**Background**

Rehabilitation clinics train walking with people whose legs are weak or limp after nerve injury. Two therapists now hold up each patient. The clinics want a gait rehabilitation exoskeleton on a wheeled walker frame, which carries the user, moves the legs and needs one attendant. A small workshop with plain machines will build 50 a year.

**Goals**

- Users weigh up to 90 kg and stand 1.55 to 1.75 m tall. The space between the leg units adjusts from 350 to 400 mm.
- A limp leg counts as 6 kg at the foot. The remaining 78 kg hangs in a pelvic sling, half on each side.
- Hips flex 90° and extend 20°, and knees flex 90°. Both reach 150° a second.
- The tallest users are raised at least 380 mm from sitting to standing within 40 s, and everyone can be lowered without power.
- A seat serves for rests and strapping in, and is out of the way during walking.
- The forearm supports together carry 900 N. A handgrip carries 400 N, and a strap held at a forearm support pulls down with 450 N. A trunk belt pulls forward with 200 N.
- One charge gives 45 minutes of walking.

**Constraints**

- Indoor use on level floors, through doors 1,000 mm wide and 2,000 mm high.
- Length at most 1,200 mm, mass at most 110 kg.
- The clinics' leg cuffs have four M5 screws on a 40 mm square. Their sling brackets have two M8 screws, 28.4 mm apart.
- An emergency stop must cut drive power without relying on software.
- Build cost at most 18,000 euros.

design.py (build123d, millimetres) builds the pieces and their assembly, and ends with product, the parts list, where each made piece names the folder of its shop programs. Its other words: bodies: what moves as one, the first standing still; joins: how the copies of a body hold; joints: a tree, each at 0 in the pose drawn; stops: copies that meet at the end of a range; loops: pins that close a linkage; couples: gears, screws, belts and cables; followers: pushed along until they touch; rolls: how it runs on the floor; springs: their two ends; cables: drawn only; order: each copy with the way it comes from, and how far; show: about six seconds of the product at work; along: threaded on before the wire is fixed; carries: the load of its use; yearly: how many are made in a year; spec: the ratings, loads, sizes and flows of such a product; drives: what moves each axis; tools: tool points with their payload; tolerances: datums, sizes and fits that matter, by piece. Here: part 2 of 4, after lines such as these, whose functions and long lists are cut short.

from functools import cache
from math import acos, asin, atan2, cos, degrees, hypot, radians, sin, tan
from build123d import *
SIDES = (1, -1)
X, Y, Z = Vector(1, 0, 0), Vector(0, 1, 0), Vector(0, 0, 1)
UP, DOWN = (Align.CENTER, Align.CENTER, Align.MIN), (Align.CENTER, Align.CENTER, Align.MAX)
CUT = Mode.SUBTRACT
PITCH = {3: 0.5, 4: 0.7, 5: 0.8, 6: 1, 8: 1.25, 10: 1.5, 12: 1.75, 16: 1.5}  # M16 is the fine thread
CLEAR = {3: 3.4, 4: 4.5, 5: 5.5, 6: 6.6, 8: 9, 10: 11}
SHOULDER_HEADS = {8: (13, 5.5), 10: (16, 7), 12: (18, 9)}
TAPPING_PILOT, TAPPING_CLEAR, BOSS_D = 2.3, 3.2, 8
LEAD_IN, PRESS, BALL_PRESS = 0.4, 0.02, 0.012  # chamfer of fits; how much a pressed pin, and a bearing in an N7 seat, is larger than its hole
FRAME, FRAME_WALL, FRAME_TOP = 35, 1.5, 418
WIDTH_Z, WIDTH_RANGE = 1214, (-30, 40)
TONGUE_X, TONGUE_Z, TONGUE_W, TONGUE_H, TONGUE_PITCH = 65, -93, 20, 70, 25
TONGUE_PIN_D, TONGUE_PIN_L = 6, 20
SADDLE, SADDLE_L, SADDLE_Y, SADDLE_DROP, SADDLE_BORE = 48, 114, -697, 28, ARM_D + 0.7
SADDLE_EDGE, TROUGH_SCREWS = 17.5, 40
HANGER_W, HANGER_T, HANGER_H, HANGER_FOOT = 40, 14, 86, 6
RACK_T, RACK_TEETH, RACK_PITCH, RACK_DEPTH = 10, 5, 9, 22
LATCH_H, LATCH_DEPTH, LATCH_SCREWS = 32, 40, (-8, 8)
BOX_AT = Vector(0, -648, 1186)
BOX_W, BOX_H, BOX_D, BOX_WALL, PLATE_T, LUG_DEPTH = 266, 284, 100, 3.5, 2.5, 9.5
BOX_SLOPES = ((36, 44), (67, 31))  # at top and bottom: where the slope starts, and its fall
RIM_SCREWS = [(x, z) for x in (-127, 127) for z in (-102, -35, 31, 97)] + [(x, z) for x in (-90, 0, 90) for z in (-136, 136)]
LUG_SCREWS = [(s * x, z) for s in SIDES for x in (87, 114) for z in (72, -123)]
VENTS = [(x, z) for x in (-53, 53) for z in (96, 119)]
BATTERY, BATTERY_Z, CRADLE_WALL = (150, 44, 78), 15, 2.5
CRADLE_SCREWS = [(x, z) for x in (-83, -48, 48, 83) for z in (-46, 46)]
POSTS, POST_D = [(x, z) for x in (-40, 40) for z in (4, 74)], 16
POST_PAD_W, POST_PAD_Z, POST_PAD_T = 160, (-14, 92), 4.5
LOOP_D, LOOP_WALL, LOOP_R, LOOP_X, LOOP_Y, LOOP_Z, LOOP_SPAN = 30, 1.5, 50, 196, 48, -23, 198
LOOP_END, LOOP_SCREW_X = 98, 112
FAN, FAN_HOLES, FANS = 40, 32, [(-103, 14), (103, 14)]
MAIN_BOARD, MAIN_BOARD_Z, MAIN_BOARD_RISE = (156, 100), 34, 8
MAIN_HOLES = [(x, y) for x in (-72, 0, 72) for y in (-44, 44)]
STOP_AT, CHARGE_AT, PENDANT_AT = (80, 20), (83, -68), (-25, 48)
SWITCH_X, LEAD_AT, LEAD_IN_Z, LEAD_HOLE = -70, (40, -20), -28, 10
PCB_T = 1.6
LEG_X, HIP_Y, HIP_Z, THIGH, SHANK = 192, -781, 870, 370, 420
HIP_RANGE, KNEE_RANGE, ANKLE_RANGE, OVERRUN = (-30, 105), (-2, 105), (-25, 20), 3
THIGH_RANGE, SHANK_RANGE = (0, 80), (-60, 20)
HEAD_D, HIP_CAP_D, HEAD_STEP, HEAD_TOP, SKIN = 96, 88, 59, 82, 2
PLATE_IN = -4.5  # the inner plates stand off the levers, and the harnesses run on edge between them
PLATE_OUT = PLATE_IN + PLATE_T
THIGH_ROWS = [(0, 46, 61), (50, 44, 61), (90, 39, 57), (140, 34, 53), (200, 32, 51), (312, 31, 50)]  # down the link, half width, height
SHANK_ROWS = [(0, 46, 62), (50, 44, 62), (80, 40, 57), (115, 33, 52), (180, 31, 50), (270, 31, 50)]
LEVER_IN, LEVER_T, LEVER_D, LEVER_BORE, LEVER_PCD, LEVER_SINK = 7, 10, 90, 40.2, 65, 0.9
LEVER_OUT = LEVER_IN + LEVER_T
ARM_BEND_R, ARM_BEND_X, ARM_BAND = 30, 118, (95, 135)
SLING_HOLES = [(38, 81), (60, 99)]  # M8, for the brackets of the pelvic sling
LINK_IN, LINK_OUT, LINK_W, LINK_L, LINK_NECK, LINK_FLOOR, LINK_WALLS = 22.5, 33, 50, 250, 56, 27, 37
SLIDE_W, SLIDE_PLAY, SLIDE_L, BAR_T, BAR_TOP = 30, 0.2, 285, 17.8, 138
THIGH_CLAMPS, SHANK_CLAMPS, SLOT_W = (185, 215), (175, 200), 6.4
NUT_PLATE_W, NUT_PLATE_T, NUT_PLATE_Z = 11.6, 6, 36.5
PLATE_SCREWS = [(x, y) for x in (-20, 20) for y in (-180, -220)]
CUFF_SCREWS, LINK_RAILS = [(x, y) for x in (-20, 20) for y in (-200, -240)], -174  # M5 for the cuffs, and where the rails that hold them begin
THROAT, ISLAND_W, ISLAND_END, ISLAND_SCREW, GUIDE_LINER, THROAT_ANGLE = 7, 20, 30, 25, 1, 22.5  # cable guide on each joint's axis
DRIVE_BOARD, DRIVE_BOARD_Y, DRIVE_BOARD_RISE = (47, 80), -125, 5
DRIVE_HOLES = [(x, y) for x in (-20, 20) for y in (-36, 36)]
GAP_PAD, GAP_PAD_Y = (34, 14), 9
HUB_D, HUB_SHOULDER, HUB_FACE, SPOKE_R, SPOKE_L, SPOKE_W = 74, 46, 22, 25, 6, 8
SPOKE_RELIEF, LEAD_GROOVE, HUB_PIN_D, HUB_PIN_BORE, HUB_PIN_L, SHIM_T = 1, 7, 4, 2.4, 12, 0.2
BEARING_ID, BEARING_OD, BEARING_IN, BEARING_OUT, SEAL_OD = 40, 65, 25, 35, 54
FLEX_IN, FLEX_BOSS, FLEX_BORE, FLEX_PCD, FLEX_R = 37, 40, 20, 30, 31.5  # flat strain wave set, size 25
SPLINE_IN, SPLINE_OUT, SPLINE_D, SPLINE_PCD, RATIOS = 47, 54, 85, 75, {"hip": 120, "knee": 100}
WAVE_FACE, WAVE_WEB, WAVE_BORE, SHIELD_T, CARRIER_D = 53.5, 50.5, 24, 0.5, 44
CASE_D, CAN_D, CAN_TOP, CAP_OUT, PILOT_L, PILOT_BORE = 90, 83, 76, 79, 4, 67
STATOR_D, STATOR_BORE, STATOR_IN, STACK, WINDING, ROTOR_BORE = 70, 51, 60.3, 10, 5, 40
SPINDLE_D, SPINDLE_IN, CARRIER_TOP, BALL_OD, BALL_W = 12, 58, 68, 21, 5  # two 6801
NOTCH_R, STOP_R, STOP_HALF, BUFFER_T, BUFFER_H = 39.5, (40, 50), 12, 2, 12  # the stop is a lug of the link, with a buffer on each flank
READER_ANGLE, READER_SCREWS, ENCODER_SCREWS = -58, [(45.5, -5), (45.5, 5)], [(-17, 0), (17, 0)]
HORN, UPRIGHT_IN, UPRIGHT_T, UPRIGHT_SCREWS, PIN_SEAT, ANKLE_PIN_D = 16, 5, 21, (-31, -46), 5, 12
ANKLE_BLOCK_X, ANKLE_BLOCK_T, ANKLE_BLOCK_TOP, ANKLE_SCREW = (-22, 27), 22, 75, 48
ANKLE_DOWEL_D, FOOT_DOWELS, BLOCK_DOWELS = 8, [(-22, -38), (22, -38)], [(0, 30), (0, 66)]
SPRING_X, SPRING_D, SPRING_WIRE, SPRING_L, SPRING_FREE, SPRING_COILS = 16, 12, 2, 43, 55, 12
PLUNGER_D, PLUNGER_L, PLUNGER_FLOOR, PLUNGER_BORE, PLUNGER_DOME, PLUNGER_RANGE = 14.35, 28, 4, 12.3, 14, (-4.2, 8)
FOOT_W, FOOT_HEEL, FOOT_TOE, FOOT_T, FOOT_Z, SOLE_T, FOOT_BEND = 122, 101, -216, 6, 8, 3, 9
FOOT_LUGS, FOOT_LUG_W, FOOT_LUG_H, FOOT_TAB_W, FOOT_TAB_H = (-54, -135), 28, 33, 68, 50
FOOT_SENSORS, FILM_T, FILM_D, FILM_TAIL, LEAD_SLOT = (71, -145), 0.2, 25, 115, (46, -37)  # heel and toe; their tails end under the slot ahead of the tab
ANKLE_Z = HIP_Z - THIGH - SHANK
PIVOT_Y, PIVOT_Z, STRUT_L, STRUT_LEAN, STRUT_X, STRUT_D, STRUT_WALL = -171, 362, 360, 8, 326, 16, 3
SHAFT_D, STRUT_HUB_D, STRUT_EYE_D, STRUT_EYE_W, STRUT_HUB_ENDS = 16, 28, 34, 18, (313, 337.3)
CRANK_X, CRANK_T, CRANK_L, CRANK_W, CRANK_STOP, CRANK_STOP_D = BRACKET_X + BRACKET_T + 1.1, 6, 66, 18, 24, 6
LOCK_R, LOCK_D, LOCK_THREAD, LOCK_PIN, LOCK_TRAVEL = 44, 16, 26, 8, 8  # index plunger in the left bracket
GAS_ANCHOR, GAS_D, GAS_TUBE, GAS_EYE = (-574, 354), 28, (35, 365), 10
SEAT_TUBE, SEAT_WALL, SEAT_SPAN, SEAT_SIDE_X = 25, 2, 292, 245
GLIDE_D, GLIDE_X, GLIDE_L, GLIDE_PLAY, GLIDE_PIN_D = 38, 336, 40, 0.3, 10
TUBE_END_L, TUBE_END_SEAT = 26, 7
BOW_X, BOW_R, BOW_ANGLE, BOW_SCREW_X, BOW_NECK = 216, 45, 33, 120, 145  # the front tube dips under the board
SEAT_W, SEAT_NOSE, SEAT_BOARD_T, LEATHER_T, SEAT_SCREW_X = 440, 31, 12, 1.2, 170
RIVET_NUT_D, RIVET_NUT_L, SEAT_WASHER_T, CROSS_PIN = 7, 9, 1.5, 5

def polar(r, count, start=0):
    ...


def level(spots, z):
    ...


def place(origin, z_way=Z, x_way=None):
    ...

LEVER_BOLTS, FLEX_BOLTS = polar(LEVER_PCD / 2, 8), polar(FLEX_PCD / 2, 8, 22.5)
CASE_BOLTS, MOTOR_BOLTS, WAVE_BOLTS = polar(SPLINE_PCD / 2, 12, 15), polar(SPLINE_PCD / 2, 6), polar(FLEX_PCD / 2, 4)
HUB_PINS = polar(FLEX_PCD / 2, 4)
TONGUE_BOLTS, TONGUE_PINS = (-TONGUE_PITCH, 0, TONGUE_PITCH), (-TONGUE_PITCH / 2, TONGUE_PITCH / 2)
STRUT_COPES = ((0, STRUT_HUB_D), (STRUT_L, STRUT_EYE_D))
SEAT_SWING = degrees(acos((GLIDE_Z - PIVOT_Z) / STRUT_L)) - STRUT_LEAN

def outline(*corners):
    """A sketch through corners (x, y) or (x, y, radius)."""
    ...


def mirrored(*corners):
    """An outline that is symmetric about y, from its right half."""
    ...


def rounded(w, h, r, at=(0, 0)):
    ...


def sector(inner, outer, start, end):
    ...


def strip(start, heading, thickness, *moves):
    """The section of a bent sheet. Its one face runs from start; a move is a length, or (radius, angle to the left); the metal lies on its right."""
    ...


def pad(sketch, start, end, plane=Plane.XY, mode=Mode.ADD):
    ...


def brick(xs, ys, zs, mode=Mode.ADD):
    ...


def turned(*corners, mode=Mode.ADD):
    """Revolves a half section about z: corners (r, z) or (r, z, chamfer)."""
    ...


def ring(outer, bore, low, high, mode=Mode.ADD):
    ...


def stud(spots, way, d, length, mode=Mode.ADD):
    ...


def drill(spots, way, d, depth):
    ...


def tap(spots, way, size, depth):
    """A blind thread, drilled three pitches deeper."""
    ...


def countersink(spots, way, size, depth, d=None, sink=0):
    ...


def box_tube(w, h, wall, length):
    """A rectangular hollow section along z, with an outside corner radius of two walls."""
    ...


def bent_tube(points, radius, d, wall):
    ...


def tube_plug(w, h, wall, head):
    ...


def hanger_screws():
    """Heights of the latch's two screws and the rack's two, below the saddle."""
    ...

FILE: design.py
def make_hanger():
    """Post under the armrest. Its rack takes the buckle of a strap; the user's weight hangs on the hip arms, not here."""
    with BuildPart() as hanger:
        pad(mirrored((HANGER_T / 2, -HANGER_H), (HANGER_T / 2, -HANGER_FOOT, 5.5), (SADDLE / 2, -HANGER_FOOT), (SADDLE / 2, 0)), -HANGER_W / 2, HANGER_W / 2, Plane.XZ)
        drill([(s * SADDLE_EDGE, 0, 0) for s in SIDES], -Z, CLEAR[4], HANGER_FOOT)
        drill([(0, HANGER_W / 2, z) for z in hanger_screws()], -Y, CLEAR[4], HANGER_W)
    return hanger.part


def make_rack():
    teeth = [p for k in range(RACK_TEETH) for p in ((RACK_DEPTH - 5, k * RACK_PITCH), (RACK_DEPTH, k * RACK_PITCH + RACK_PITCH - 2), (RACK_DEPTH, (k + 1) * RACK_PITCH))]
    with BuildPart() as rack:
        pad(outline((0, 0), *teeth, (0, RACK_TEETH * RACK_PITCH)), -RACK_T / 2, RACK_T / 2)
        tap([(0, z + HANGER_H, 0) for z in hanger_screws()[2:]], X, 4, 11)
    return rack.part


def make_latch():
    with BuildPart() as latch:
        pad(outline((0, -LATCH_H / 2), (LATCH_DEPTH, -LATCH_H / 2, 3), (LATCH_DEPTH, LATCH_H / 2, 3), (0, LATCH_H / 2)), -RACK_T / 2, RACK_T / 2)
        tap([(0, z, 0) for z in LATCH_SCREWS], X, 4, 11)
    return latch.part


# ---------------------------------------------------------------- control box

def box_side(inset):
    (top_y, top_fall), (low_y, low_fall) = BOX_SLOPES
    h, d, slant = BOX_H / 2 - inset, BOX_D - inset, inset * 0.4
    return outline((-inset, -h), (low_y - slant, -h), (d, low_fall - BOX_H / 2 + slant), (d, BOX_H / 2 - top_fall - slant), (top_y - slant, h), (-inset, h))


def switch_seat():
    start, fall = BOX_SLOPES[0]
    return place((SWITCH_X, (start + BOX_D) / 2, (BOX_H - fall) / 2), (0, fall, BOX_D - start), X)


def loop_ends():
    return [(s, LOOP_Z + k * LOOP_SPAN / 2) for s in SIDES for k in SIDES]


def fan_screws():
    return [(x + k * FAN_HOLES / 2, z + k * FAN_HOLES / 2) for x, z in FANS for k in SIDES]


def make_box_shell():
    inner, back = BOX_W / 2 - BOX_WALL, BOX_D - BOX_WALL
    tongue_z, arm_y = WIDTH_Z + TONGUE_Z - BOX_AT.Z, HIP_Y + ARM_BEND_X + ARM_BEND_R - BOX_AT.Y
    with BuildPart() as shell:
        pad(box_side(0), -BOX_W / 2, BOX_W / 2, Plane.YZ)
        pad(rounded(BOX_W, BOX_H, 5), 0, -BOX_D, Plane.XZ, Mode.INTERSECT)
        pad(box_side(BOX_WALL), -inner, inner, Plane.YZ, CUT)
        stud([(x, 0, z) for x, z in RIM_SCREWS], Y, BOSS_D, LUG_DEPTH)
        for x, z in LUG_SCREWS:
            if abs(x) < 100:
                brick((x - BOSS_D / 2 * (1 if x > 0 else -1), inner * (1 if x > 0 else -1)), (0, LUG_DEPTH), (z - BOSS_D / 2, z + BOSS_D / 2))
        drill([(x, 0, z) for x, z in RIM_SCREWS + LUG_SCREWS], Y, TAPPING_PILOT, LUG_DEPTH)
        stud([(x, back, MAIN_BOARD_Z + z) for x, z in MAIN_HOLES], -Y, BOSS_D - 1, MAIN_BOARD_RISE)
        drill([(x, back - MAIN_BOARD_RISE, MAIN_BOARD_Z + z) for x, z in MAIN_HOLES], Y, TAPPING_PILOT, MAIN_BOARD_RISE + 1.5)
        for s, z in loop_ends():  # sockets of the loops, each with a screw from behind
            stud([(s * inner, LOOP_Y, z)], X * -s, LOOP_D + 7, inner - LOOP_END + 3)
            stud([(s * LOOP_SCREW_X, LOOP_Y, z)], Y, 10, LOOP_D / 2 + 5)
            drill([(s * BOX_W / 2, LOOP_Y, z)], X * -s, LOOP_D + 0.4, BOX_W / 2 - LOOP_END)
            drill([(s * LOOP_SCREW_X, LOOP_Y, z)], Y, 4.5, LOOP_D)
            drill([(s * LOOP_SCREW_X, LOOP_Y + LOOP_D / 2 + 5, z)], Y, 10, BOX_D)
        for s in SIDES:  # slots in which the hip arms and their tongues slide
            brick((s * 34, s * BOX_W), (LUG_DEPTH + 0.5, arm_y + LEVER_T + 1.5), (-BOX_H, -80), CUT)
            brick((s * 20, s * 120), (back - 2, BOX_D), (tongue_z - TONGUE_H / 2 - 2, tongue_z + TONGUE_H / 2 + 2), CUT)
        for x, z in FANS:
            for k in (-2, -1, 0, 1, 2):
                brick((x + 6 * k - 2, x + 6 * k + 2), (back, BOX_D), (z - 17 + 3 * abs(k), z + 17 - 3 * abs(k)), CUT)
        drill([(x, BOX_D, z) for x, z in fan_screws()], -Y, TAPPING_CLEAR, BOX_WALL)
        brick((-POST_PAD_W / 2, POST_PAD_W / 2), (BOX_D, BOX_D + POST_PAD_T), POST_PAD_Z)
        drill([(x, back, z) for x, z in POSTS], Y, CLEAR[6], BOX_WALL + POST_PAD_T)
        drill([(0, BOX_D, LEAD_IN_Z)], -Y, LEAD_HOLE, BOX_WALL)
        drill([(*STOP_AT, BOX_H / 2)], -Z, 16.2, BOX_WALL)
        drill([(*PENDANT_AT, -BOX_H / 2)], Z, 12.3, BOX_WALL)
        drill([(-BOX_W / 2, *CHARGE_AT)], X, 12.3, BOX_WALL)
        drill([(BOX_W / 2, *LEAD_AT)], -X, LEAD_HOLE, BOX_WALL)
        with Locations(switch_seat()):
            Box(19.2, 12.9, 4 * BOX_WALL, mode=CUT)
    return shell.part


def make_face_plate():
    with BuildPart() as plate:
        with BuildSketch():
            RectangleRounded(BOX_W, BOX_H, 5)
            with Locations(*VENTS):
                SlotOverall(58, 9, mode=CUT)
            with Locations((0, BATTERY_Z)):  # windows before the battery
                with GridLocations(0, 46, 1, 2):
                    RectangleRounded(74, 28, 3, mode=CUT)
                with GridLocations(128, 46, 2, 2):
                    RectangleRounded(12, 28, 3, mode=CUT)
            with Locations(*RIM_SCREWS, *LUG_SCREWS, *[(x, BATTERY_Z + z) for x, z in CRADLE_SCREWS]):
                Circle(TAPPING_CLEAR / 2, mode=CUT)
        extrude(amount=PLATE_T)
    return plate.part


def make_battery():
    with BuildPart() as pack:
        pad(rounded(BATTERY[0], BATTERY[2], 4), 0, BATTERY[1])
    return pack.part


def make_battery_cradle():
    w, d, h = BATTERY[0] + 0.6, BATTERY[1], BATTERY[2] + 0.6
    with BuildPart() as cradle:
        pad(rounded(w + 2 * CRADLE_WALL, h + 2 * CRADLE_WALL, 6), 0, d + CRADLE_WALL)
        for x, y in CRADLE_SCREWS:
            pad(rounded(BOSS_D + 6 * (abs(x) > w / 2), 14, 3.5, (x - 3 * (x > w / 2) + 3 * (x < -w / 2), y - 3 * (1 if y > 0 else -1))), 0, LUG_DEPTH)
        pad(rounded(w, h, 4), 0, d, mode=CUT)
        pad(rounded(w - 30, h - 30, 8), d, d + CRADLE_WALL, mode=CUT)
        drill(level(CRADLE_SCREWS, 0), Z, TAPPING_PILOT, LUG_DEPTH)
    return cradle.part


def loop_path():
    return [(LOOP_END, 0, LOOP_SPAN / 2), (LOOP_X, 0, LOOP_SPAN / 2), (LOOP_X, 0, -LOOP_SPAN / 2), (LOOP_END, 0, -LOOP_SPAN / 2)]


def make_loop():
    with BuildPart() as loop:
        bent_tube(loop_path(), LOOP_R, LOOP_D, LOOP_WALL)
        drill([(LOOP_SCREW_X, LOOP_D / 2, k * LOOP_SPAN / 2) for k in SIDES], -Y, 3.3, LOOP_D / 2)
    return loop.part


def board(size, holes):
    pad(rounded(*size, 3), 0, PCB_T)
    drill(level(holes, 0), Z, 3.2, PCB_T)


def make_main_board():
    with BuildPart() as main:
        board(MAIN_BOARD, MAIN_HOLES)
    return main.part


def make_fan():
    with BuildPart() as fan:
        pad(rounded(FAN, FAN, 3), 0, 10)
        ring(FAN - 2, 20, 0, 10, CUT)
        with PolarLocations(14.5, 7), Locations(Location((0, 0, 5), (40, 0, 0))):
            Box(10.4, 9, 1)
        drill([(x * FAN_HOLES / 2, y * FAN_HOLES / 2, 0) for x in SIDES for y in SIDES], Z, TAPPING_PILOT, 10)
    return fan.part


def make_stop_body():
    with BuildPart() as body:
        turned((0, -9.5), (8, -9.5), (8, 0), (15, 0), (15, 6, 1.2), (0, 6))
    return body.part


def make_stop_head():
    with BuildPart() as head:
        revolve(Plane.XZ * outline((0, 6), (6.5, 6), (6.5, 10), (15, 10, 1.5), (15, 23, 7), (0, 23)), Axis.Z)
    return head.part


def make_stop_contacts():
    with BuildPart() as contacts:
        ring(20, 16, -9.5, -BOX_WALL)
        pad(rounded(20, 20, 2), -15.5, -9.5)
        with Locations((0, 0, -15.5)), GridLocations(8.8, 0, 2, 1):
            Box(8.5, 17.8, 12.5, align=DOWN)
    return contacts.part


def make_charging_socket():
    with BuildPart() as socket:
        turned((0, -9), (6, -9), (6, 0), (8, 0), (8, 2), (6, 2), (6, 8), (4.8, 8), (4.8, 2), (0, 2))
        stud(level(polar(2, 2), 2), Z, 1, 5)
    return socket.part


def make_pendant_socket():
    with BuildPart() as socket:
        revolve(Plane.XZ * outline((0, -9), (6, -9), (6, 0), (17, 0), (17, 30, 9), (0, 30)), Axis.Z)
    return socket.part


def make_thin_nut(d, flats, thickness):
    with BuildPart() as nut:
        with BuildSketch():
            RegularPolygon(flats / 2, 6, major_radius=False)
            Circle(d / 2, mode=CUT)
        extrude(amount=thickness)
    return nut.part


def make_switch():
    with BuildPart() as switch:
        Box(21, 15, 2, align=UP)
        Box(19, 12.7, 11, align=DOWN)
        Box(7.8, 4.8, 17.1, align=DOWN)
        pad(outline((-8.3, 2), (8.3, 2), (8.3, 3.1), (-8.3, 5.1)), -5, 5, Plane.XZ)
    return switch.part


def make_muscle_amplifier():
    with BuildPart() as amplifier:
        pad(rounded(32, 28, 4), 0, 10)
        drill([(x, y, 10) for x in (-10.5, -3.5, 3.5, 10.5) for y in (-6, 6)], -Z, 3, 5)  # electrode sockets
    return amplifier.part


# ---------------------------------------------------------------- levers and links

def notch_ends(low, high):
    """The angles at which a lever's notch ends, for a link that swings from low to high, counted from straight down."""
    return low - OVERRUN - STOP_HALF - 90, high + OVERRUN + STOP_HALF - 90


def lever_head(low, high):
    """The lever's round head, with the notch in which the link's stop runs."""
    stud([(0, 0, LEVER_IN)], Z, LEVER_D, LEVER_T)
    pad(sector(NOTCH_R, LEVER_D, *notch_ends(low, high)), LEVER_IN, LEVER_OUT, mode=CUT)


def lever_holes(throat):
    """throat: how far the cable guide is turned on it."""
    drill([(0, 0, LEVER_IN)], Z, LEVER_BORE, LEVER_T)
    countersink(level(LEVER_BOLTS, LEVER_IN), Z, 5, LEVER_T, sink=LEVER_SINK)
    drill(level(polar(ISLAND_SCREW, 2, throat), LEVER_IN), Z, 3, LEVER_T)


@cache
def make_hip_arm_left():
    """A cranked plate: down from the box, round the hip in one bend, and forward to the axis."""
    low, high = ARM_BAND
    start, root = ARM_BEND_R - LEVER_IN, LEG_X - TONGUE_X
    bolts = [WIDTH_Z + TONGUE_Z + z - HIP_Z for z in TONGUE_BOLTS]
    rear = Plane((ARM_BEND_X + ARM_BEND_R, 0, 0), x_dir=-Z, z_dir=X)
    with BuildPart() as arm:
        lever_head(-HIP_RANGE[1], -HIP_RANGE[0])
        pad(outline((-20, 30), (28, 28), (98, low, 20), (ARM_BEND_X, low), (ARM_BEND_X, high), (84, high, 30), (-14, 56, 20)), LEVER_IN, LEVER_OUT)
        pad(strip((ARM_BEND_X, -LEVER_IN), 0, LEVER_T, (ARM_BEND_R, 90)), low, high, Plane((0, 0, 0), x_dir=X, z_dir=Y))
        pad(outline((start, low), (78, low, 20), (root + 20, 220, 20), (root + 20, bolts[-1] + 12, 6), (root - 20, bolts[-1] + 12, 6), (root - 20, 235, 20), (55, high, 15), (start, high)), 0, LEVER_T, rear)
        lever_holes(-THROAT_ANGLE)
        drill(level(SLING_HOLES, LEVER_IN), Z, 8, LEVER_T)
        drill([(ARM_BEND_X + ARM_BEND_R, y, -root) for y in bolts], X, CLEAR[8], LEVER_T)
        drill([(ARM_BEND_X + ARM_BEND_R, bolts[1] + y, -root) for y in TONGUE_PINS], X, TONGUE_PIN_D, LEVER_T)
    return arm.part


def make_hip_arm_right():
    return mirror(make_hip_arm_left(), Plane.YZ)


def slot(top, bottom, width):
    """A slot whose ends stop a screw of 6 at these two places."""
    with BuildSketch() as sketch, Locations((0, (top + bottom) / 2)):
        SlotOverall(top - bottom + 6, width, rotation=90)
    return sketch.sketch


@cache
def make_knee_lever_left():
    """The knee's lever runs on as the slide that sets the thigh's length."""
    with BuildPart() as lever:
        pad(mirrored((SLIDE_W / 2, 0), (SLIDE_W / 2, SLIDE_L, 4)), LEVER_IN, LEVER_OUT)
        lever_head(*KNEE_RANGE)
        for angle, s in zip(notch_ends(*KNEE_RANGE), SIDES):  # the cutter runs on into the notch's corners, and leaves the flanks flat
            pad(Rot(0, 0, angle) * rounded(12, 6.4, 3.1, (NOTCH_R + 2.7, s * 3.2)), LEVER_IN, LEVER_OUT, mode=CUT)
        fillet(lever.edges().filter_by(Axis.Z).filter_by(lambda e: 40 < e.center().Y < 44 and abs(e.center().X) < SLIDE_W), 7)
        pad(slot(THIGH - THIGH_CLAMPS[0] + THIGH_RANGE[1], THIGH - THIGH_CLAMPS[1] + THIGH_RANGE[0], SLOT_W), LEVER_IN, LEVER_OUT, mode=CUT)
        lever_holes(THROAT_ANGLE)
    return lever.part


def make_knee_lever_right():
    return mirror(make_knee_lever_left(), Plane.YZ)


def reader_screws():
    return [tuple(Vector(*p).rotate(Axis.Z, READER_ANGLE))[:2] for p in READER_SCREWS]


def link_outline():
    """A round head that necks down to the channel."""
    neck = Vector(LINK_W / 2, -LINK_NECK - 10)
    touch = (neck.normalized() * (CASE_D / 2)).rotate(Axis.Z, degrees(acos(CASE_D / 2 / neck.length)))
    with BuildSketch() as sketch:
        add(mirrored((LINK_W / 2, -LINK_L, 4), (neck.X, neck.Y, 30), (touch.X, touch.Y)))
        Circle(CASE_D / 2)
    return sketch.sketch


def link_head():
    """Stop, seats of seal and bearing, the drive's bolt circle, encoder screws and the window for the cables."""
    seat = BEARING_IN - SHIM_T
    pad(sector(*STOP_R, -90 - STOP_HALF, STOP_HALF - 90), LEVER_IN + 0.5, LINK_IN)
    turned((0, LINK_IN), (SEAL_OD / 2 + LEAD_IN, LINK_IN), (SEAL_OD / 2, LINK_IN + LEAD_IN), (SEAL_OD / 2, seat), (BEARING_OD / 2, seat), (BEARING_OD / 2, LINK_OUT - LEAD_IN),
           (BEARING_OD / 2 + LEAD_IN, LINK_OUT), (0, LINK_OUT), mode=CUT)
    drill(level(CASE_BOLTS + reader_screws(), LINK_IN), Z, 3, LINK_OUT - LINK_IN)
    pad(rounded(18, 26, 7, (0, -64)), PLATE_IN, LINK_WALLS, mode=CUT)


def link_rails():
    """Threads in the two rails that reach in to the inner plate: for that plate, and for a cuff."""
    tap(level(PLATE_SCREWS, PLATE_OUT), Z, 4, 9)
    tap(level(CUFF_SCREWS, PLATE_OUT), Z, 5, 12)


def make_stop_buffer():
    with BuildPart() as buffer:
        Box(STOP_R[1] - STOP_R[0], BUFFER_T, BUFFER_H, align=UP)
    return buffer.part


def make_cable_guide():
    """Lines the lever's face. Its two islands lead the harnesses on edge across the joint's axis, and keep the inner plate off them."""
    face, length = LEVER_IN - GUIDE_LINER, ISLAND_END - THROAT / 2
    with BuildPart() as guide:
        turned((0, face), (NOTCH_R - 0.5, face, 0.4), (NOTCH_R - 0.5, LEVER_IN), (LEVER_BORE / 2 - 0.3, LEVER_IN), (LEVER_BORE / 2 - 0.3, LEVER_IN + 2, LEAD_IN), (0, LEVER_IN + 2))
        with BuildSketch(Plane.XY.offset(face)), GridLocations(THROAT + length, 0, 2, 1):
            SlotOverall(length, ISLAND_W)
        extrude(amount=PLATE_OUT + 0.3 - face)
        drill(level(polar(ISLAND_SCREW, 2), PLATE_OUT), Z, CLEAR[3], LEVER_IN - PLATE_OUT)
        drill(level(polar(ISLAND_SCREW, 2), PLATE_OUT), Z, 6.2, 4)
        drill([(0, 12, face)], Z, 6, LEVER_T)  # for the torque sensor's lead
    return guide.part


def drive_board_screws():
    return [(x, DRIVE_BOARD_Y + y) for x, y in DRIVE_HOLES]


def make_thigh_link():
    half = (SLIDE_W + SLIDE_PLAY) / 2
    with BuildPart() as link:
        pad(link_outline(), PLATE_OUT, LINK_OUT)
        brick((-HEAD_D, HEAD_D), (-LINK_NECK - 14, HEAD_D), (PLATE_IN, LINK_IN), CUT)
        brick((-HEAD_D, HEAD_D), (LINK_RAILS, 0), (PLATE_IN, LEVER_IN), CUT)  # room for the harness's fold
        brick((-half, half), (-THIGH, 0), (PLATE_IN, LEVER_OUT), CUT)
        brick((-HEAD_D, HEAD_D), (-THIGH, -80), (LINK_FLOOR, LINK_OUT), CUT)
        link_head()
        drill([(0, -y, LEVER_OUT) for y in THIGH_CLAMPS], Z, 6, LINK_FLOOR - LEVER_OUT)
        link_rails()
        tap(level(drive_board_screws(), LINK_FLOOR), -Z, 3, 7)
    return link.part


def make_shank_link():
    half = (SLIDE_W + SLIDE_PLAY) / 2
    with BuildPart() as link:
        pad(link_outline(), PLATE_OUT, LINK_WALLS)
        brick((-HEAD_D, HEAD_D), (LINK_RAILS, HEAD_D), (PLATE_IN, LINK_IN), CUT)
        brick((-half, half), (-THIGH, 0), (PLATE_IN, LINK_IN), CUT)
        brick((-HEAD_D, HEAD_D), (-LINK_NECK - 14, HEAD_D), (LINK_OUT, LINK_WALLS), CUT)
        pad(rounded(2 * half, 2 * LINK_L, 7, (0, -LINK_NECK - 14 - LINK_L)), LINK_FLOOR, LINK_WALLS, mode=CUT)
        link_head()
        drill([(0, -y, LINK_IN) for y in SHANK_CLAMPS], Z, 6.1, LINK_FLOOR - LINK_IN)
        link_rails()
        drill(level(drive_board_screws(), LINK_IN), Z, 3, LINK_WALLS - LINK_IN)
    return link.part


def make_shank_bar():
    """Its origin is on the ankle's axis."""
    top, bottom = SHANK - SHANK_CLAMPS[0] + SHANK_RANGE[1], SHANK - SHANK_CLAMPS[1] + SHANK_RANGE[0]
    out = LINK_FLOOR + BAR_T
    with BuildPart() as bar:
        pad(mirrored((SLIDE_W / 2, -SLIDE_W / 2, 14), (SLIDE_W / 2, SHANK - BAR_TOP, 4)), LINK_FLOOR, out)
        pad(slot(top, bottom, SLOT_W), LINK_FLOOR, out, mode=CUT)
        pad(slot(top + 6, bottom - 6, NUT_PLATE_W + 0.4), NUT_PLATE_Z, out, mode=CUT)
        drill([(0, 0, out)], -Z, ANKLE_PIN_D + 2, BAR_T)
        drill(level(BLOCK_DOWELS, out), -Z, ANKLE_DOWEL_D - PRESS, BAR_T)
        drill([(0, ANKLE_SCREW, out)], -Z, CLEAR[8], BAR_T)
        drill([(0, ANKLE_SCREW, out)], -Z, 14, 8.3)
    return bar.part


def make_nut_plate():
    pitch = SHANK_CLAMPS[1] - SHANK_CLAMPS[0]
    with BuildPart() as plate:
        pad(slot(pitch / 2 + 5, -pitch / 2 - 5, NUT_PLATE_W), 0, NUT_PLATE_T)
        drill([(0, k * pitch / 2, 0) for k in SIDES], Z, 6, NUT_PLATE_T)
    return plate.part


# ---------------------------------------------------------------- leg covers

def row_at(rows, down):
    """Half width and height between the rows, on a curve that never overshoots them."""
    k = max(n for n in range(len(rows) - 1) if rows[n][0] <= down)
    step, values = rows[k + 1][0] - rows[k][0], []
    t = (down - rows[k][0]) / step
    for i in (1, 2):
        rates = [(b[i] - a[i]) / (b[0] - a[0]) for a, b in zip(rows, rows[1:])]
        slopes = [0, *(2 * p * q / (p + q) if p * q > 0 else 0 for p, q in zip(rates, rates[1:])), rates[-1]]
        values.append((1 + 2 * t) * (1 - t) ** 2 * rows[k][i] + t * t * (3 - 2 * t) * rows[k + 1][i] + step * t * (1 - t) * ((1 - t) * slopes[k] - t * slopes[k + 1]))
    return values


def cover_body(rows, inset):
    """The cover's tapering body, lofted through full, round-shouldered sections."""
    length, sections = rows[-1][0] - inset, []
    for k in range(17):
        down = length * k / 16
        half, high = (v - inset for v in row_at(rows, down))
        low = PLATE_IN - inset
        poles = [(-half, low), (-half, 0.6 * high), (-half, high), (0, high), (half, high), (half, 0.6 * high), (half, low)]
        left, right = (Edge.make_bezier(*[Vector(x, -down, z) for x, z in part], weights=weights) for part, weights in ((poles[:4], [1, 1, 1.6, 1]), (poles[3:], [1, 1.6, 1, 1])))
        sections.append(Wire([left, right, Edge.make_line(right @ 1, left @ 0)]))
    return Solid.make_loft(sections)


def cover_screws(rows):
    return [(s * x, y) for s in SIDES for x, y in ((33, -72), (22.5, 10 - rows[-1][0]))]


def leg_cover(rows, cap_d, opening, bar_top):
    """A shell over one drive and its link, with an opening through which the upper link's lever swings."""
    head, cap, length = HEAD_D / 2, cap_d / 2, rows[-1][0]
    with BuildPart() as room:
        add(cover_body(rows, SKIN))
        turned((0, PLATE_IN - 4), (head - SKIN, PLATE_IN - 4), (head - SKIN, HEAD_STEP - SKIN), (cap - SKIN, HEAD_STEP - SKIN + (head - cap) * 0.8), (cap - SKIN, HEAD_TOP - SKIN, 0.8),
               (6, HEAD_TOP - SKIN), (6, CAP_OUT), (0, CAP_OUT))
        for x, y in cover_screws(rows):
            pad(rounded(30, BOSS_D, 3.9, (x + (15 - BOSS_D / 2) * (1 if x > 0 else -1), y)), PLATE_IN - 6, 12, mode=CUT)
    with BuildPart() as cover:
        add(cover_body(rows, 0))
        revolve(Plane.XZ * outline((0, PLATE_IN - 1), (head, PLATE_IN - 1), (head, HEAD_STEP - 1, 3), (cap, HEAD_STEP + (head - cap) + 1, 3), (cap, HEAD_TOP, 4), (0, HEAD_TOP)), Axis.Z)
        add(room.part, mode=CUT)
        brick((-HEAD_D, HEAD_D), (-THIGH, HEAD_D), (PLATE_IN - 8, PLATE_OUT), CUT)
        pad(sector(30, 75, *opening), PLATE_IN, LEVER_OUT + 1.5, mode=CUT)
        brick((-SLIDE_W / 2 - 1, SLIDE_W / 2 + 1), (-length - 1, 4 - length), (PLATE_IN, bar_top + 0.8), CUT)
        drill(level(cover_screws(rows), PLATE_OUT), Z, TAPPING_PILOT, 10)
        drill([(0, 0, CAP_OUT)], Z, CLEAR[4], HEAD_TOP - CAP_OUT)
    return cover.part


@cache
def make_thigh_cover_left():
    return leg_cover(THIGH_ROWS, HIP_CAP_D, (10, 221), LEVER_OUT)


def make_thigh_cover_right():
    return mirror(make_thigh_cover_left(), Plane.YZ)


@cache
def make_shank_cover_left():
    return leg_cover(SHANK_ROWS, HEAD_D - 2, (-40, 120), LINK_FLOOR + BAR_T)


def make_shank_cover_right():
    return mirror(make_shank_cover_left(), Plane.YZ)

def inner_plate(rows, clamps):
    with BuildSketch() as sketch:
        add(mirrored((rows[-1][1] - 0.5, -rows[-1][0], 3), *[(half - 0.5, -down, 120) for down, half, _ in rows[-2:0:-1]], (rows[0][1] - 0.5, 0)))
        Circle(HEAD_D / 2 - 0.5)
    pad(sketch.sketch, PLATE_IN, PLATE_OUT)
    drill(level(PLATE_SCREWS, PLATE_IN), Z, CLEAR[4], PLATE_T)
    drill(level(CUFF_SCREWS, PLATE_IN), Z, CLEAR[5], PLATE_T)
    drill(level(cover_screws(rows), PLATE_IN), Z, TAPPING_CLEAR, PLATE_T)
    drill([(0, -y, PLATE_IN) for y in clamps], Z, 7, PLATE_T)  # for the key that frees the length


def make_thigh_plate():
    with BuildPart() as plate:
        inner_plate(THIGH_ROWS, THIGH_CLAMPS)
    return plate.part


def make_shank_plate():
    with BuildPart() as plate:
        inner_plate(SHANK_ROWS, SHANK_CLAMPS)
    return plate.part


# ---------------------------------------------------------------- the drive of hips and knees

def spoke_slots():
    gap = degrees(asin((SPOKE_W + SPOKE_L) / 2 / SPOKE_R))
    with BuildSketch() as slots:
        for k in range(4):
            SlotArc(CenterArc((0, 0), SPOKE_R + 1.2, 90 * k + gap, 90 - 2 * gap, mode=Mode.PRIVATE), SPOKE_L - 1)
    return slots.sketch


def spoke_relief():
    """Where the hub's face is sunk, so that the lever bears on the rim alone: over the spokes, and a groove that takes the gauges' leads under the amplifier."""
    with BuildSketch() as relief:
        Circle(SPOKE_R + SPOKE_L - 1.5)
        Circle(LEVER_BORE / 2 - 0.15, mode=CUT)
        with Locations(Rot(0, 0, 45)), Locations((SPOKE_R / 2 - 2, 0)):
            SlotOverall(SPOKE_R + 4, LEAD_GROOVE)
    return relief.sketch


def make_torque_hub():
    """The joint's output, and the lid of the gear's grease. Four spokes join its rim, which carries the lever, to its core; their shear gauges form one bridge, in which tilting cancels."""
    face, seat = BEARING_OUT - 0.05, BEARING_IN - SHIM_T
    with BuildPart() as hub:
        turned((0, LEVER_OUT - 2), (LEVER_BORE / 2 - 0.15, LEVER_OUT - 2, LEAD_IN), (LEVER_BORE / 2 - 0.15, LEVER_OUT), (HUB_D / 2, LEVER_OUT, LEAD_IN), (HUB_D / 2, HUB_FACE, LEAD_IN), (HUB_SHOULDER / 2, HUB_FACE),
               (HUB_SHOULDER / 2, seat, LEAD_IN), (BEARING_ID / 2, seat), (BEARING_ID / 2, face, LEAD_IN), (FLEX_BORE / 2 - 0.01, face), (FLEX_BORE / 2 - 0.01, FLEX_IN + 2.5, LEAD_IN), (0, FLEX_IN + 2.5))
        pad(spoke_relief(), LEVER_OUT - 2, LEVER_OUT + SPOKE_RELIEF, mode=CUT)
        pad(spoke_slots(), LEVER_OUT, HUB_FACE, mode=CUT)
        drill(level(LEVER_BOLTS, LEVER_OUT), Z, 5, HUB_FACE - LEVER_OUT)
        tap(level(FLEX_BOLTS, face), -Z, 4, 8)
        drill(level(HUB_PINS, face), -Z, HUB_PIN_D, 8)  # H12, for coiled pins ISO 8748: they give to the holes of the flexspline, which the spigot alone centres
    return hub.part


def make_clamp_ring():
    """Holds the bearing's inner ring on the hub; the flexspline's screws and pins pass through it with clearance."""
    with BuildPart() as clamp:
        ring(HUB_SHOULDER, FLEX_BORE + 0.4, BEARING_OUT, FLEX_IN)
        drill(level(FLEX_BOLTS + HUB_PINS, BEARING_OUT), Z, CLEAR[4], FLEX_IN - BEARING_OUT)
    return clamp.part


def make_gear_housing():
    """Centred by the crossed roller bearing, whose outer ring it clamps; it centres the circular spline."""
    top, nip = SPLINE_IN + 3, BEARING_OUT - 0.04
    with BuildPart() as housing:
        turned((BEARING_OD / 2, LINK_OUT, LEAD_IN), (CASE_D / 2, LINK_OUT, LEAD_IN), (CASE_D / 2, top, LEAD_IN), (SPLINE_D / 2, top, LEAD_IN), (SPLINE_D / 2, SPLINE_IN), (FLEX_R + 1.5, SPLINE_IN),
               (FLEX_R + 1.5, FLEX_IN - 0.7), (SEAL_OD / 2 + 1.5, FLEX_IN - 0.7), (SEAL_OD / 2 + 1.5, nip), (BEARING_OD / 2, nip))
        drill(level(CASE_BOLTS, LINK_OUT), Z, 3.2, SPLINE_IN - LINK_OUT)
    return housing.part


def lead_ways():
    """The notch through which the motor's leads leave, and the way behind the stator for the encoder's ribbon: outline, and how far it goes."""
    return [(rounded(9, 30, 4, (0, -CASE_D / 2 + 5)), STATOR_IN - 1), (rounded(7, 14, 3.4, (0, -FLEX_R)), CAN_TOP)]


def make_motor_housing():
    low, seat, shoulder, relief = SPLINE_OUT - 3, SPLINE_OUT + SHIELD_T, STATOR_D / 2 - 1.2, (SPLINE_PCD / 2 + 3.2, SPLINE_OUT + 3.4)
    with BuildPart() as housing:
        turned((SPLINE_D / 2, low, LEAD_IN), (CASE_D / 2, low, LEAD_IN), (CASE_D / 2, STATOR_IN - 0.5, 2.5), (CAN_D / 2, STATOR_IN - 0.5), (CAN_D / 2, CAN_TOP, LEAD_IN), (STATOR_D / 2 + 0.025, CAN_TOP, LEAD_IN),
               (STATOR_D / 2 + 0.025, STATOR_IN), (shoulder, STATOR_IN), (shoulder, relief[1]), relief, (relief[0], seat), (SPLINE_D / 2, seat))
        drill(level(MOTOR_BOLTS, seat), Z, 3.2, CAN_TOP - seat)
        for way, end in lead_ways():
            pad(way, low, end, mode=CUT)
    return housing.part


def make_grease_shield():
    """Clamped on the circular spline, it closes the gear toward the motor, with a narrow gap round the rotor's carrier."""
    with BuildPart() as shield:
        ring(SPLINE_D - 0.2, CARRIER_D + 0.6, SPLINE_OUT, SPLINE_OUT + SHIELD_T)
        drill(level(CASE_BOLTS, SPLINE_OUT), Z, 6, SHIELD_T)
        drill(level(MOTOR_BOLTS, SPLINE_OUT), Z, 3.2, SHIELD_T)
    return shield.part


def cap_recess():
    """What is sunk inside the end cap's pilot, with a notch for the encoder's ribbon."""
    with BuildSketch() as recess:
        Circle(PILOT_BORE / 2)
        add(rounded(11, 20, 5.2, (0, -STATOR_D / 2 + 3)))
        Circle(7.4, mode=CUT)
    return recess.sketch


def make_end_cap():
    """Closes the motor, and carries the rotor on its spindle; pilot and spindle are turned in one set-up."""
    seat, pilot = CARRIER_TOP + 0.5, STATOR_D / 2 + 0.015
    with BuildPart() as cap:
        turned((2, SPINDLE_IN), (SPINDLE_D / 2 - 0.005, SPINDLE_IN, LEAD_IN), (SPINDLE_D / 2 - 0.005, seat), (7.4, seat), (7.4, CAN_TOP - PILOT_L), (pilot, CAN_TOP - PILOT_L, LEAD_IN), (pilot, CAN_TOP), (CAN_D / 2, CAN_TOP),
               (CAN_D / 2, CAP_OUT, LEAD_IN), (2, CAP_OUT))
        pad(cap_recess(), CAN_TOP - PILOT_L, CAN_TOP, mode=CUT)
        countersink(level(MOTOR_BOLTS + ENCODER_SCREWS, CAP_OUT), -Z, 3, CAP_OUT - CAN_TOP, 3.2)
    return cap.part


def make_rotor_carrier():
    seat = STATOR_IN - 2
    with BuildPart() as carrier:
        turned((9, WAVE_WEB + 0.5), (WAVE_BORE / 2 - 0.01, WAVE_WEB + 0.5, LEAD_IN), (WAVE_BORE / 2 - 0.01, WAVE_FACE), (CARRIER_D / 2, WAVE_FACE, LEAD_IN), (CARRIER_D / 2, seat), (ROTOR_BORE / 2 - 0.02, seat),
               (ROTOR_BORE / 2 - 0.02, CARRIER_TOP, LEAD_IN), ((BALL_OD - BALL_PRESS) / 2, CARRIER_TOP, LEAD_IN), ((BALL_OD - BALL_PRESS) / 2, SPINDLE_IN), (9, SPINDLE_IN))
        tap(level(WAVE_BOLTS, WAVE_FACE), Z, 3, 6)
    return carrier.part


def make_roller_outer_ring():
    with BuildPart() as outer:
        turned((26.5, BEARING_IN), (BEARING_OD / 2, BEARING_IN, 0.3), (BEARING_OD / 2, BEARING_OUT, 0.3), (26.5, BEARING_OUT), (26.5, 32), (28.5, 30), (26.5, 28))
    return outer.part


def make_roller_inner_ring():
    with BuildPart() as inner:
        turned((BEARING_ID / 2, BEARING_IN, 0.3), (26.4, BEARING_IN), (26.4, 28), (28.4, 30), (26.4, 32), (26.4, BEARING_OUT), (BEARING_ID / 2, BEARING_OUT, 0.3))
    return inner.part


def make_lip_seal():
    with BuildPart() as seal:
        turned((HUB_SHOULDER / 2, LINK_IN + 1.4), (25.5, LINK_IN), (SEAL_OD / 2, LINK_IN), (SEAL_OD / 2, LINK_IN + 2), (26, LINK_IN + 2), (26, LINK_IN + 0.9), (HUB_SHOULDER / 2, LINK_IN + 2))
    return seal.part


def make_flexspline():
    with BuildPart() as cup:
        turned((FLEX_BORE / 2, FLEX_IN), (FLEX_BOSS / 2, FLEX_IN), (FLEX_BOSS / 2, FLEX_IN + 0.5), (FLEX_R - 0.2, FLEX_IN + 0.5, 1), (FLEX_R - 0.2, SPLINE_IN - 1), (FLEX_R, SPLINE_IN), (FLEX_R, SPLINE_OUT - 0.4),
               (FLEX_R - 0.8, SPLINE_OUT - 0.4), (FLEX_R - 0.8, FLEX_IN + 1.1, 0.7), (FLEX_BOSS / 2, FLEX_IN + 1.1), (FLEX_BOSS / 2, FLEX_IN + 3), (FLEX_BORE / 2, FLEX_IN + 3))
        drill(level(FLEX_BOLTS, FLEX_IN), Z, CLEAR[4], 3)
        drill(level(HUB_PINS, FLEX_IN), Z, HUB_PIN_D, 3)
    return cup.part


def make_circular_spline():
    with BuildPart() as spline:
        turned((FLEX_R + 0.2, SPLINE_IN), (SPLINE_D / 2, SPLINE_IN, LEAD_IN), (SPLINE_D / 2, SPLINE_OUT, LEAD_IN), (FLEX_R + 0.2, SPLINE_OUT))
        drill(level(CASE_BOLTS, SPLINE_IN), Z, CLEAR[3], SPLINE_OUT - SPLINE_IN)
        drill(level(MOTOR_BOLTS, SPLINE_IN), Z, 3, SPLINE_OUT - SPLINE_IN)
    return spline.part


def make_wave_generator():
    low = SPLINE_IN + 0.5
    with BuildPart() as plug:
        turned((WAVE_BORE / 2, WAVE_WEB), (19, WAVE_WEB), (19, low), (FLEX_R - 0.9, low, 0.3), (FLEX_R - 0.9, WAVE_FACE, 0.3), (WAVE_BORE / 2, WAVE_FACE))
        ring(56, 49, WAVE_WEB, WAVE_FACE, CUT)  # between the races of its thin bearing
        stud(level(polar(26.25, 23), WAVE_WEB), Z, 3.2, 2)
        drill(level(WAVE_BOLTS, WAVE_WEB), Z, CLEAR[3], WAVE_FACE - WAVE_WEB)
    return plug.part


def make_stator():
    with BuildPart() as stack:
        ring(STATOR_D, STATOR_BORE, STATOR_IN, STATOR_IN + STACK)
        with Locations((0, 0, STATOR_IN)), PolarLocations(STATOR_BORE / 2, 18):
            Box(2.4, 1.2, STACK, align=UP, mode=CUT)
    return stack.part


def make_windings():
    outer, inner = STATOR_D / 2 - 2, STATOR_BORE / 2 + 1.3
    with BuildPart() as windings:
        for z, way in ((STATOR_IN, -1), (STATOR_IN + STACK, 1)):
            turned((inner, z), (outer, z), (outer, z + way * WINDING, 1.5), (inner, z + way * WINDING, 1.5))
            with Locations((0, 0, z + way * WINDING)), PolarLocations((outer + inner) / 2, 18):
                Box(outer - inner + 2, 1, 1.5 * WINDING, mode=CUT)
    return windings.part


def make_rotor():
    with BuildPart() as rotor:
        ring(STATOR_BORE - 1.2, ROTOR_BORE, STATOR_IN - 2, STATOR_IN + STACK + 1)
        with Locations((0, 0, STATOR_IN - 2)), PolarLocations(STATOR_BORE / 2 - 0.6, 20):
            Box(5, 0.5, STACK + 3, align=UP, mode=CUT)
    return rotor.part


def make_ring(outer, bore, low, high):
    """Bought rings: of bearings, encoders, washers and spacers."""
    with BuildPart() as piece:
        ring(outer, bore, low, high)
    return piece.part


def make_motor_encoder():
    with BuildPart() as reader:
        ring(44, 16, CAN_TOP - 3.6, CAN_TOP)
        drill(level(ENCODER_SCREWS, CAN_TOP), -Z, 3, 3.6)
    return reader.part


def make_joint_encoder():
    with BuildPart() as reader:
        brick((HUB_D / 2 + 2.3, 50), (-9, 9), (LEVER_OUT + 0.5, LINK_IN))
        countersink(level(READER_SCREWS, LEVER_OUT + 0.5), Z, 3, LINK_IN - LEVER_OUT)
    return reader.part


def make_drive_board():
    with BuildPart() as drive:
        board(DRIVE_BOARD, DRIVE_HOLES)
    return drive.part


def make_gap_pad():
    with BuildPart() as gap:
        Box(*GAP_PAD, DRIVE_BOARD_RISE, align=UP)
    return gap.part


# ---------------------------------------------------------------- ankles and feet

def make_ankle_block():
    """Its two lower faces stop the foot; the spring's plunger stands in the rear one, and holds the toes up with 2.6 N m when level."""
    down, up = (radians(a) for a in ANKLE_RANGE)
    height = lambda x, a: (HORN - x * sin(a)) / cos(a)
    apex, (front, rear) = HORN * sin((up + down) / 2) / cos((up - down) / 2), ANKLE_BLOCK_X
    with BuildPart() as block:
        pad(outline((front, height(front, up)), (apex, height(apex, up)), (rear, height(rear, down)), (rear, ANKLE_BLOCK_TOP, 2), (front, ANKLE_BLOCK_TOP, 2)), -ANKLE_BLOCK_T / 2, ANKLE_BLOCK_T / 2)
        drill([(0, ANKLE_SCREW, -ANKLE_BLOCK_T / 2)], Z, 8, ANKLE_BLOCK_T)
        drill(level(BLOCK_DOWELS, -ANKLE_BLOCK_T / 2), Z, ANKLE_DOWEL_D, ANKLE_BLOCK_T)
        drill([(SPRING_X, ANKLE_BLOCK_TOP, 0)], -Y, 16 - PITCH[16], ANKLE_BLOCK_TOP)
        drill([(SPRING_X, ANKLE_BLOCK_TOP, 0)], -Y, 16, 14.5)  # the thread ends before the screw can drive the spring solid
    return block.part


def make_ankle_plunger():
    """Slides in the block's bore and rides on the upright, so that the spring stays straight."""
    with BuildPart() as plunger:
        stud([(0, 0, 0)], Z, PLUNGER_D, PLUNGER_DOME)
        with Locations((0, 0, PLUNGER_DOME)):
            Sphere(PLUNGER_DOME, mode=Mode.INTERSECT)
        stud([(0, 0, PLUNGER_FLOOR)], Z, PLUNGER_D, PLUNGER_L - PLUNGER_FLOOR)
        drill([(0, 0, PLUNGER_L)], -Z, PLUNGER_BORE, PLUNGER_L - PLUNGER_FLOOR)
    return plunger.part


def make_ankle_spring():
    with BuildPart() as spring:
        ring(SPRING_D, SPRING_D - 2 * SPRING_WIRE, 0, SPRING_L)
    return spring.part


def make_upright():
    with BuildPart() as upright:
        pad(mirrored((34, FOOT_Z + FOOT_T + FOOT_BEND - ANKLE_Z, 6), (34, -30, 40), (24, HORN, 5)), UPRIGHT_IN, UPRIGHT_IN + UPRIGHT_T)
        drill([(0, 0, UPRIGHT_IN)], Z, 10, UPRIGHT_T)
        drill([(0, 0, UPRIGHT_IN + UPRIGHT_T)], -Z, ANKLE_PIN_D, PIN_SEAT)  # the pin's shoulder, not its thread, takes the bending
        drill([(0, y, UPRIGHT_IN) for y in UPRIGHT_SCREWS], Z, 6, UPRIGHT_T)
        drill(level(FOOT_DOWELS, UPRIGHT_IN), Z, ANKLE_DOWEL_D - PRESS, UPRIGHT_T)
    return upright.part


def foot_outline():
    return mirrored((FOOT_W / 2, FOOT_TOE, 58), (FOOT_W / 2, 42, 100), (FOOT_W / 2 - 9, FOOT_HEEL, 48))


@cache
def make_foot_plate_left():
    """Four strap lugs and the tab for the upright are bent up from it."""
    root = FOOT_W / 2 - FOOT_T - FOOT_BEND
    flanges = [(s, y, FOOT_LUG_W, FOOT_LUG_H) for s in SIDES for y in FOOT_LUGS] + [(1, 0, FOOT_TAB_W, FOOT_TAB_H)]
    with BuildPart() as plate:
        pad(foot_outline(), 0, FOOT_T)
        for s, y, width, height in flanges:
            brick((s * root, s * FOOT_W), (y - width / 2, y + width / 2), (0, FOOT_T), CUT)
            for k in SIDES:
                pad(rounded(24, FOOT_T, 1.9, (s * (root + 8), y + k * (width + FOOT_T) / 2)), 0, FOOT_T, mode=CUT)
            pad(strip((root, FOOT_T), 0, FOOT_T, (FOOT_BEND, 90)), -width / 2, width / 2, Plane((0, y, 0), x_dir=X * s, z_dir=Y * -s))
            upright = Plane((s * (FOOT_W / 2 - FOOT_T), y, 0), x_dir=Y * s, z_dir=X * s)
            pad(mirrored((width / 2, FOOT_T + FOOT_BEND), (width / 2, height, 4)), 0, FOOT_T, upright)
            if y:
                pad(rounded(width - 10, FOOT_T, 1.9, (0, height - 1.5 * FOOT_T)), 0, FOOT_T, upright, CUT)
        drill([(FOOT_W / 2, 0, ANKLE_Z + z - FOOT_Z) for z in UPRIGHT_SCREWS], -X, CLEAR[6], FOOT_T)
        drill([(FOOT_W / 2, y, ANKLE_Z + z - FOOT_Z) for y, z in FOOT_DOWELS], -X, ANKLE_DOWEL_D, FOOT_T)
    return plate.part


def make_foot_plate_right():
    return mirror(make_foot_plate_left(), Plane.YZ)


def make_sole():
    """Uncut, so that it seals the sensors in; its own give presses it on them."""
    with BuildPart() as sole:
        pad(foot_outline(), -SOLE_T / 2, SOLE_T / 2)
    return sole.part


def make_foot_sensor():
    with BuildPart() as sensor:
        Cylinder(FILM_D / 2, FILM_T, align=DOWN)
        brick((0, FILM_TAIL), (-3, 3), (-FILM_T, 0))
    return sensor.part


# ---------------------------------------------------------------- seat

def make_seat_tube():
    with BuildPart() as tube:
        ring(SEAT_TUBE, SEAT_TUBE - 2 * SEAT_WALL, GLIDE_PLAY - GLIDE_X, GLIDE_X - GLIDE_PLAY)
        drill([(0, -SEAT_TUBE / 2, s * SEAT_SCREW_X) for s in SIDES], Y, RIVET_NUT_D, SEAT_TUBE / 2)
    return tube.part


def bow_path():
    drop = SEAT_TUBE + SEAT_BOARD_T
    half = [(GLIDE_X - GLIDE_PLAY, 0, 0), (BOW_X, 0, 0), (BOW_X - drop / tan(radians(BOW_ANGLE)), 0, -drop)]
    return half + [(-x, y, z) for x, y, z in reversed(half)]


def make_seat_bow():
    """The front tube. It carries the board from below, so that the user sits on foam alone."""
    with BuildPart() as bow:
        bent_tube(bow_path(), BOW_R, SEAT_TUBE, SEAT_WALL)
        drill([(s * BOW_SCREW_X, 0, -SEAT_TUBE / 2 - SEAT_BOARD_T) for s in SIDES], -Z, RIVET_NUT_D, SEAT_TUBE / 2)
    return bow.part


def make_tube_end():
    """Welded into a seat tube's end, in a chamfer, and dressed flush; the shoulder of the glide's pin sits in it."""
    r = SEAT_TUBE / 2 - SEAT_WALL - 0.1
    with BuildPart() as end:
        turned((4, -TUBE_END_L), (r, -TUBE_END_L, 1), (r, 0, 2.5), (GLIDE_PIN_D / 2, 0, LEAD_IN), (GLIDE_PIN_D / 2, -TUBE_END_SEAT), (4, -TUBE_END_SEAT))
    return end.part


def make_rivet_nut():
    """As it is set: its neck has folded out behind the tube's wall."""
    r, fold = RIVET_NUT_D / 2, SEAT_WALL + 1.1
    with BuildPart() as nut:
        turned((2.5, 0), (r, 0), (r, fold), (r + 1, fold), (r + 1, fold + 1.2), (r, fold + 1.2), (r, RIVET_NUT_L, LEAD_IN), (2.5, RIVET_NUT_L))
    return nut.part


def make_seat_plug():
    with BuildPart() as plug:
        tube_plug(SEAT_TUBE, SEAT_TUBE, FRAME_WALL, 2)
    return plug.part


def make_seat_side():
    with BuildPart() as side:
        box_tube(SEAT_TUBE, SEAT_TUBE, FRAME_WALL, SEAT_SPAN + 16)
    return side.part


def make_glide():
    """A roller on the top rail; the head of its pin lies flush in its end."""
    bore, head = GLIDE_PIN_D / 2 + 0.05, SHOULDER_HEADS[GLIDE_PIN_D][0] / 2 + 0.5
    floor = GLIDE_L - TUBE_END_SEAT - 2 * GLIDE_PLAY
    with BuildPart() as glide:
        turned((bore, 0, LEAD_IN), (GLIDE_D / 2, 0, 1), (GLIDE_D / 2, GLIDE_L, 2), (head, GLIDE_L), (head, floor), (bore, floor))
    return glide.part


def seat_screws():
    return [(s * SEAT_SCREW_X, 0) for s in SIDES]


def bow_screws():
    return [(s * BOW_SCREW_X, -SEAT_SPAN) for s in SIDES]


def make_seat_board():
    """Its front corners are cut away where the bow rises."""
    rear, step, nose = SEAT_TUBE / 2 - 1, SEAT_TUBE / 2 + 2 - SEAT_SPAN, 1 - SEAT_SPAN - SEAT_NOSE
    with BuildPart() as seat:
        pad(mirrored((SEAT_W / 2, rear), (SEAT_W / 2, step), (BOW_NECK, step, 4), (BOW_NECK, nose)), 0, SEAT_BOARD_T)
        drill(level(seat_screws(), 0), Z, 6, SEAT_BOARD_T)
        countersink(level(bow_screws(), SEAT_BOARD_T), -Z, 5, SEAT_BOARD_T)
    return seat.part


def make_seat_foam():
    with BuildPart() as foam:
        brick((-SEAT_W / 2, SEAT_W / 2), (1 - SEAT_SPAN - SEAT_NOSE, -SEAT_TUBE / 2), (-SEAT_TUBE / 2, SEAT_TUBE / 2))
        for s in SIDES:
            pad(rounded(100, SEAT_TUBE + 1, 4, (s * SEAT_W / 2, -SEAT_SPAN)), -SEAT_TUBE, SEAT_TUBE, mode=CUT)
    return foam.part


def make_seat_cover():
    """Drawn over tubes and foam, and turned under the board."""
    r, edge, depth = SEAT_TUBE / 2, 2, SEAT_TUBE + SEAT_BOARD_T
    section = strip((-r, -r - SEAT_BOARD_T), 0, LEATHER_T, 2 * r - edge, (edge, 90), depth - edge - r, (r, 90), SEAT_SPAN + SEAT_NOSE - edge, (edge, 90), depth - 2 * edge, (edge, 90), SEAT_NOSE - r - edge)
    with BuildPart() as cover:
        pad(section, -SEAT_W / 2, SEAT_W / 2, Plane.YZ)
        drill(level(seat_screws(), -r - SEAT_BOARD_T), -Z, 6, LEATHER_T)
    return cover.part


def make_strut():
    """Along z from the pivot; both ends are coped to their rings."""
    with BuildPart() as strut:
        ring(STRUT_D, STRUT_D - 2 * STRUT_WALL, STRUT_HUB_D / 2 - 2, STRUT_L - STRUT_EYE_D / 2 + 1.5)
        for z, d in STRUT_COPES:
            drill([(-STRUT_D, 0, z)], X, d, 2 * STRUT_D)
    return strut.part


def make_strut_hub():
    low, high = (x - STRUT_X for x in STRUT_HUB_ENDS)
    with BuildPart() as hub:
        turned((SHAFT_D / 2, low, LEAD_IN), (STRUT_HUB_D / 2, low, 1), (STRUT_HUB_D / 2, high, 1), (SHAFT_D / 2, high, LEAD_IN))
        drill([(-STRUT_HUB_D / 2, 0, 0)], X, CROSS_PIN, STRUT_HUB_D)
    return hub.part


def make_strut_eye():
    bore = SEAT_TUBE / 2 + 0.15
    with BuildPart() as eye:
        turned((bore, -STRUT_EYE_W / 2, LEAD_IN), (STRUT_EYE_D / 2, -STRUT_EYE_W / 2, LEAD_IN), (STRUT_EYE_D / 2, STRUT_EYE_W / 2, LEAD_IN), (bore, STRUT_EYE_W / 2, LEAD_IN))
    return eye.part


def make_crank_shaft():
    low, high = STRUT_HUB_ENDS[0] - STRUT_X, CRANK_X + CRANK_T - STRUT_X
    with BuildPart() as shaft:
        turned((0, low), (SHAFT_D / 2 - 0.025, low, 1), (SHAFT_D / 2 - 0.025, high, 1), (0, high))
        drill([(-SHAFT_D / 2, 0, 0)], X, CROSS_PIN, SHAFT_D)
    return shaft.part


def make_crank(locking=False):
    """The locking one has a bow on which the index plunger rides, with a hole for the folded seat and one for the lowered."""
    with BuildPart() as crank:
        with BuildSketch():
            Circle(STRUT_HUB_D / 2)
            with Locations((0, -CRANK_L / 2)):
                SlotCenterToCenter(CRANK_L, CRANK_W, rotation=90)
            if locking:
                SlotArc(CenterArc((0, 0), LOCK_R, -90, -SEAT_SWING, mode=Mode.PRIVATE), CRANK_W + 3)
            Circle(SHAFT_D / 2 + 0.05, mode=CUT)
        extrude(amount=CRANK_T)
        drill([(0, -CRANK_L, 0)], Z, 6, CRANK_T)
        if locking:
            drill([(*polar(LOCK_R, 1, angle)[0], 0) for angle in (-90, -90 - SEAT_SWING)], Z, LOCK_PIN + 0.5, CRANK_T)
    return crank.part


def make_locking_crank():
    return make_crank(True)


def make_lock_body():
    with BuildPart() as body:
        turned((0, -LOCK_THREAD), (LOCK_D / 2, -LOCK_THREAD, 0.9), (LOCK_D / 2, 0), (0, 0))
        with BuildSketch():
            RegularPolygon(9.5, 6, major_radius=False)
        extrude(amount=8)
        drill([(0, 0, 8)], -Z, LOCK_PIN + 0.06, LOCK_THREAD + 8)
        drill([(0, 0, -LOCK_THREAD + 4)], Z, LOCK_PIN + 3.1, LOCK_TRAVEL + 3)
    return body.part


def make_lock_plunger():
    r, tip, collar = LOCK_PIN / 2, -LOCK_THREAD - LOCK_TRAVEL, 4 - LOCK_THREAD
    with BuildPart() as plunger:
        turned((0, tip), (r, tip, 0.6), (r, collar), (r + 1.5, collar), (r + 1.5, collar + 3), (r, collar + 3), (r, 8.3), (0, 8.3))
        revolve(Plane.XZ * outline((0, 8.3), (9.5, 8.3), (9.5, 19, 5), (15.5, 25, 3), (15.5, 37, 7), (0, 37)), Axis.Z)
    return plunger.part


def gas_eye():
    stud([(-GAS_EYE / 2 + 0.2, 0, 0)], X, 16, GAS_EYE - 0.4)
    drill([(-GAS_EYE / 2, 0, 0)], X, 8.1, GAS_EYE)
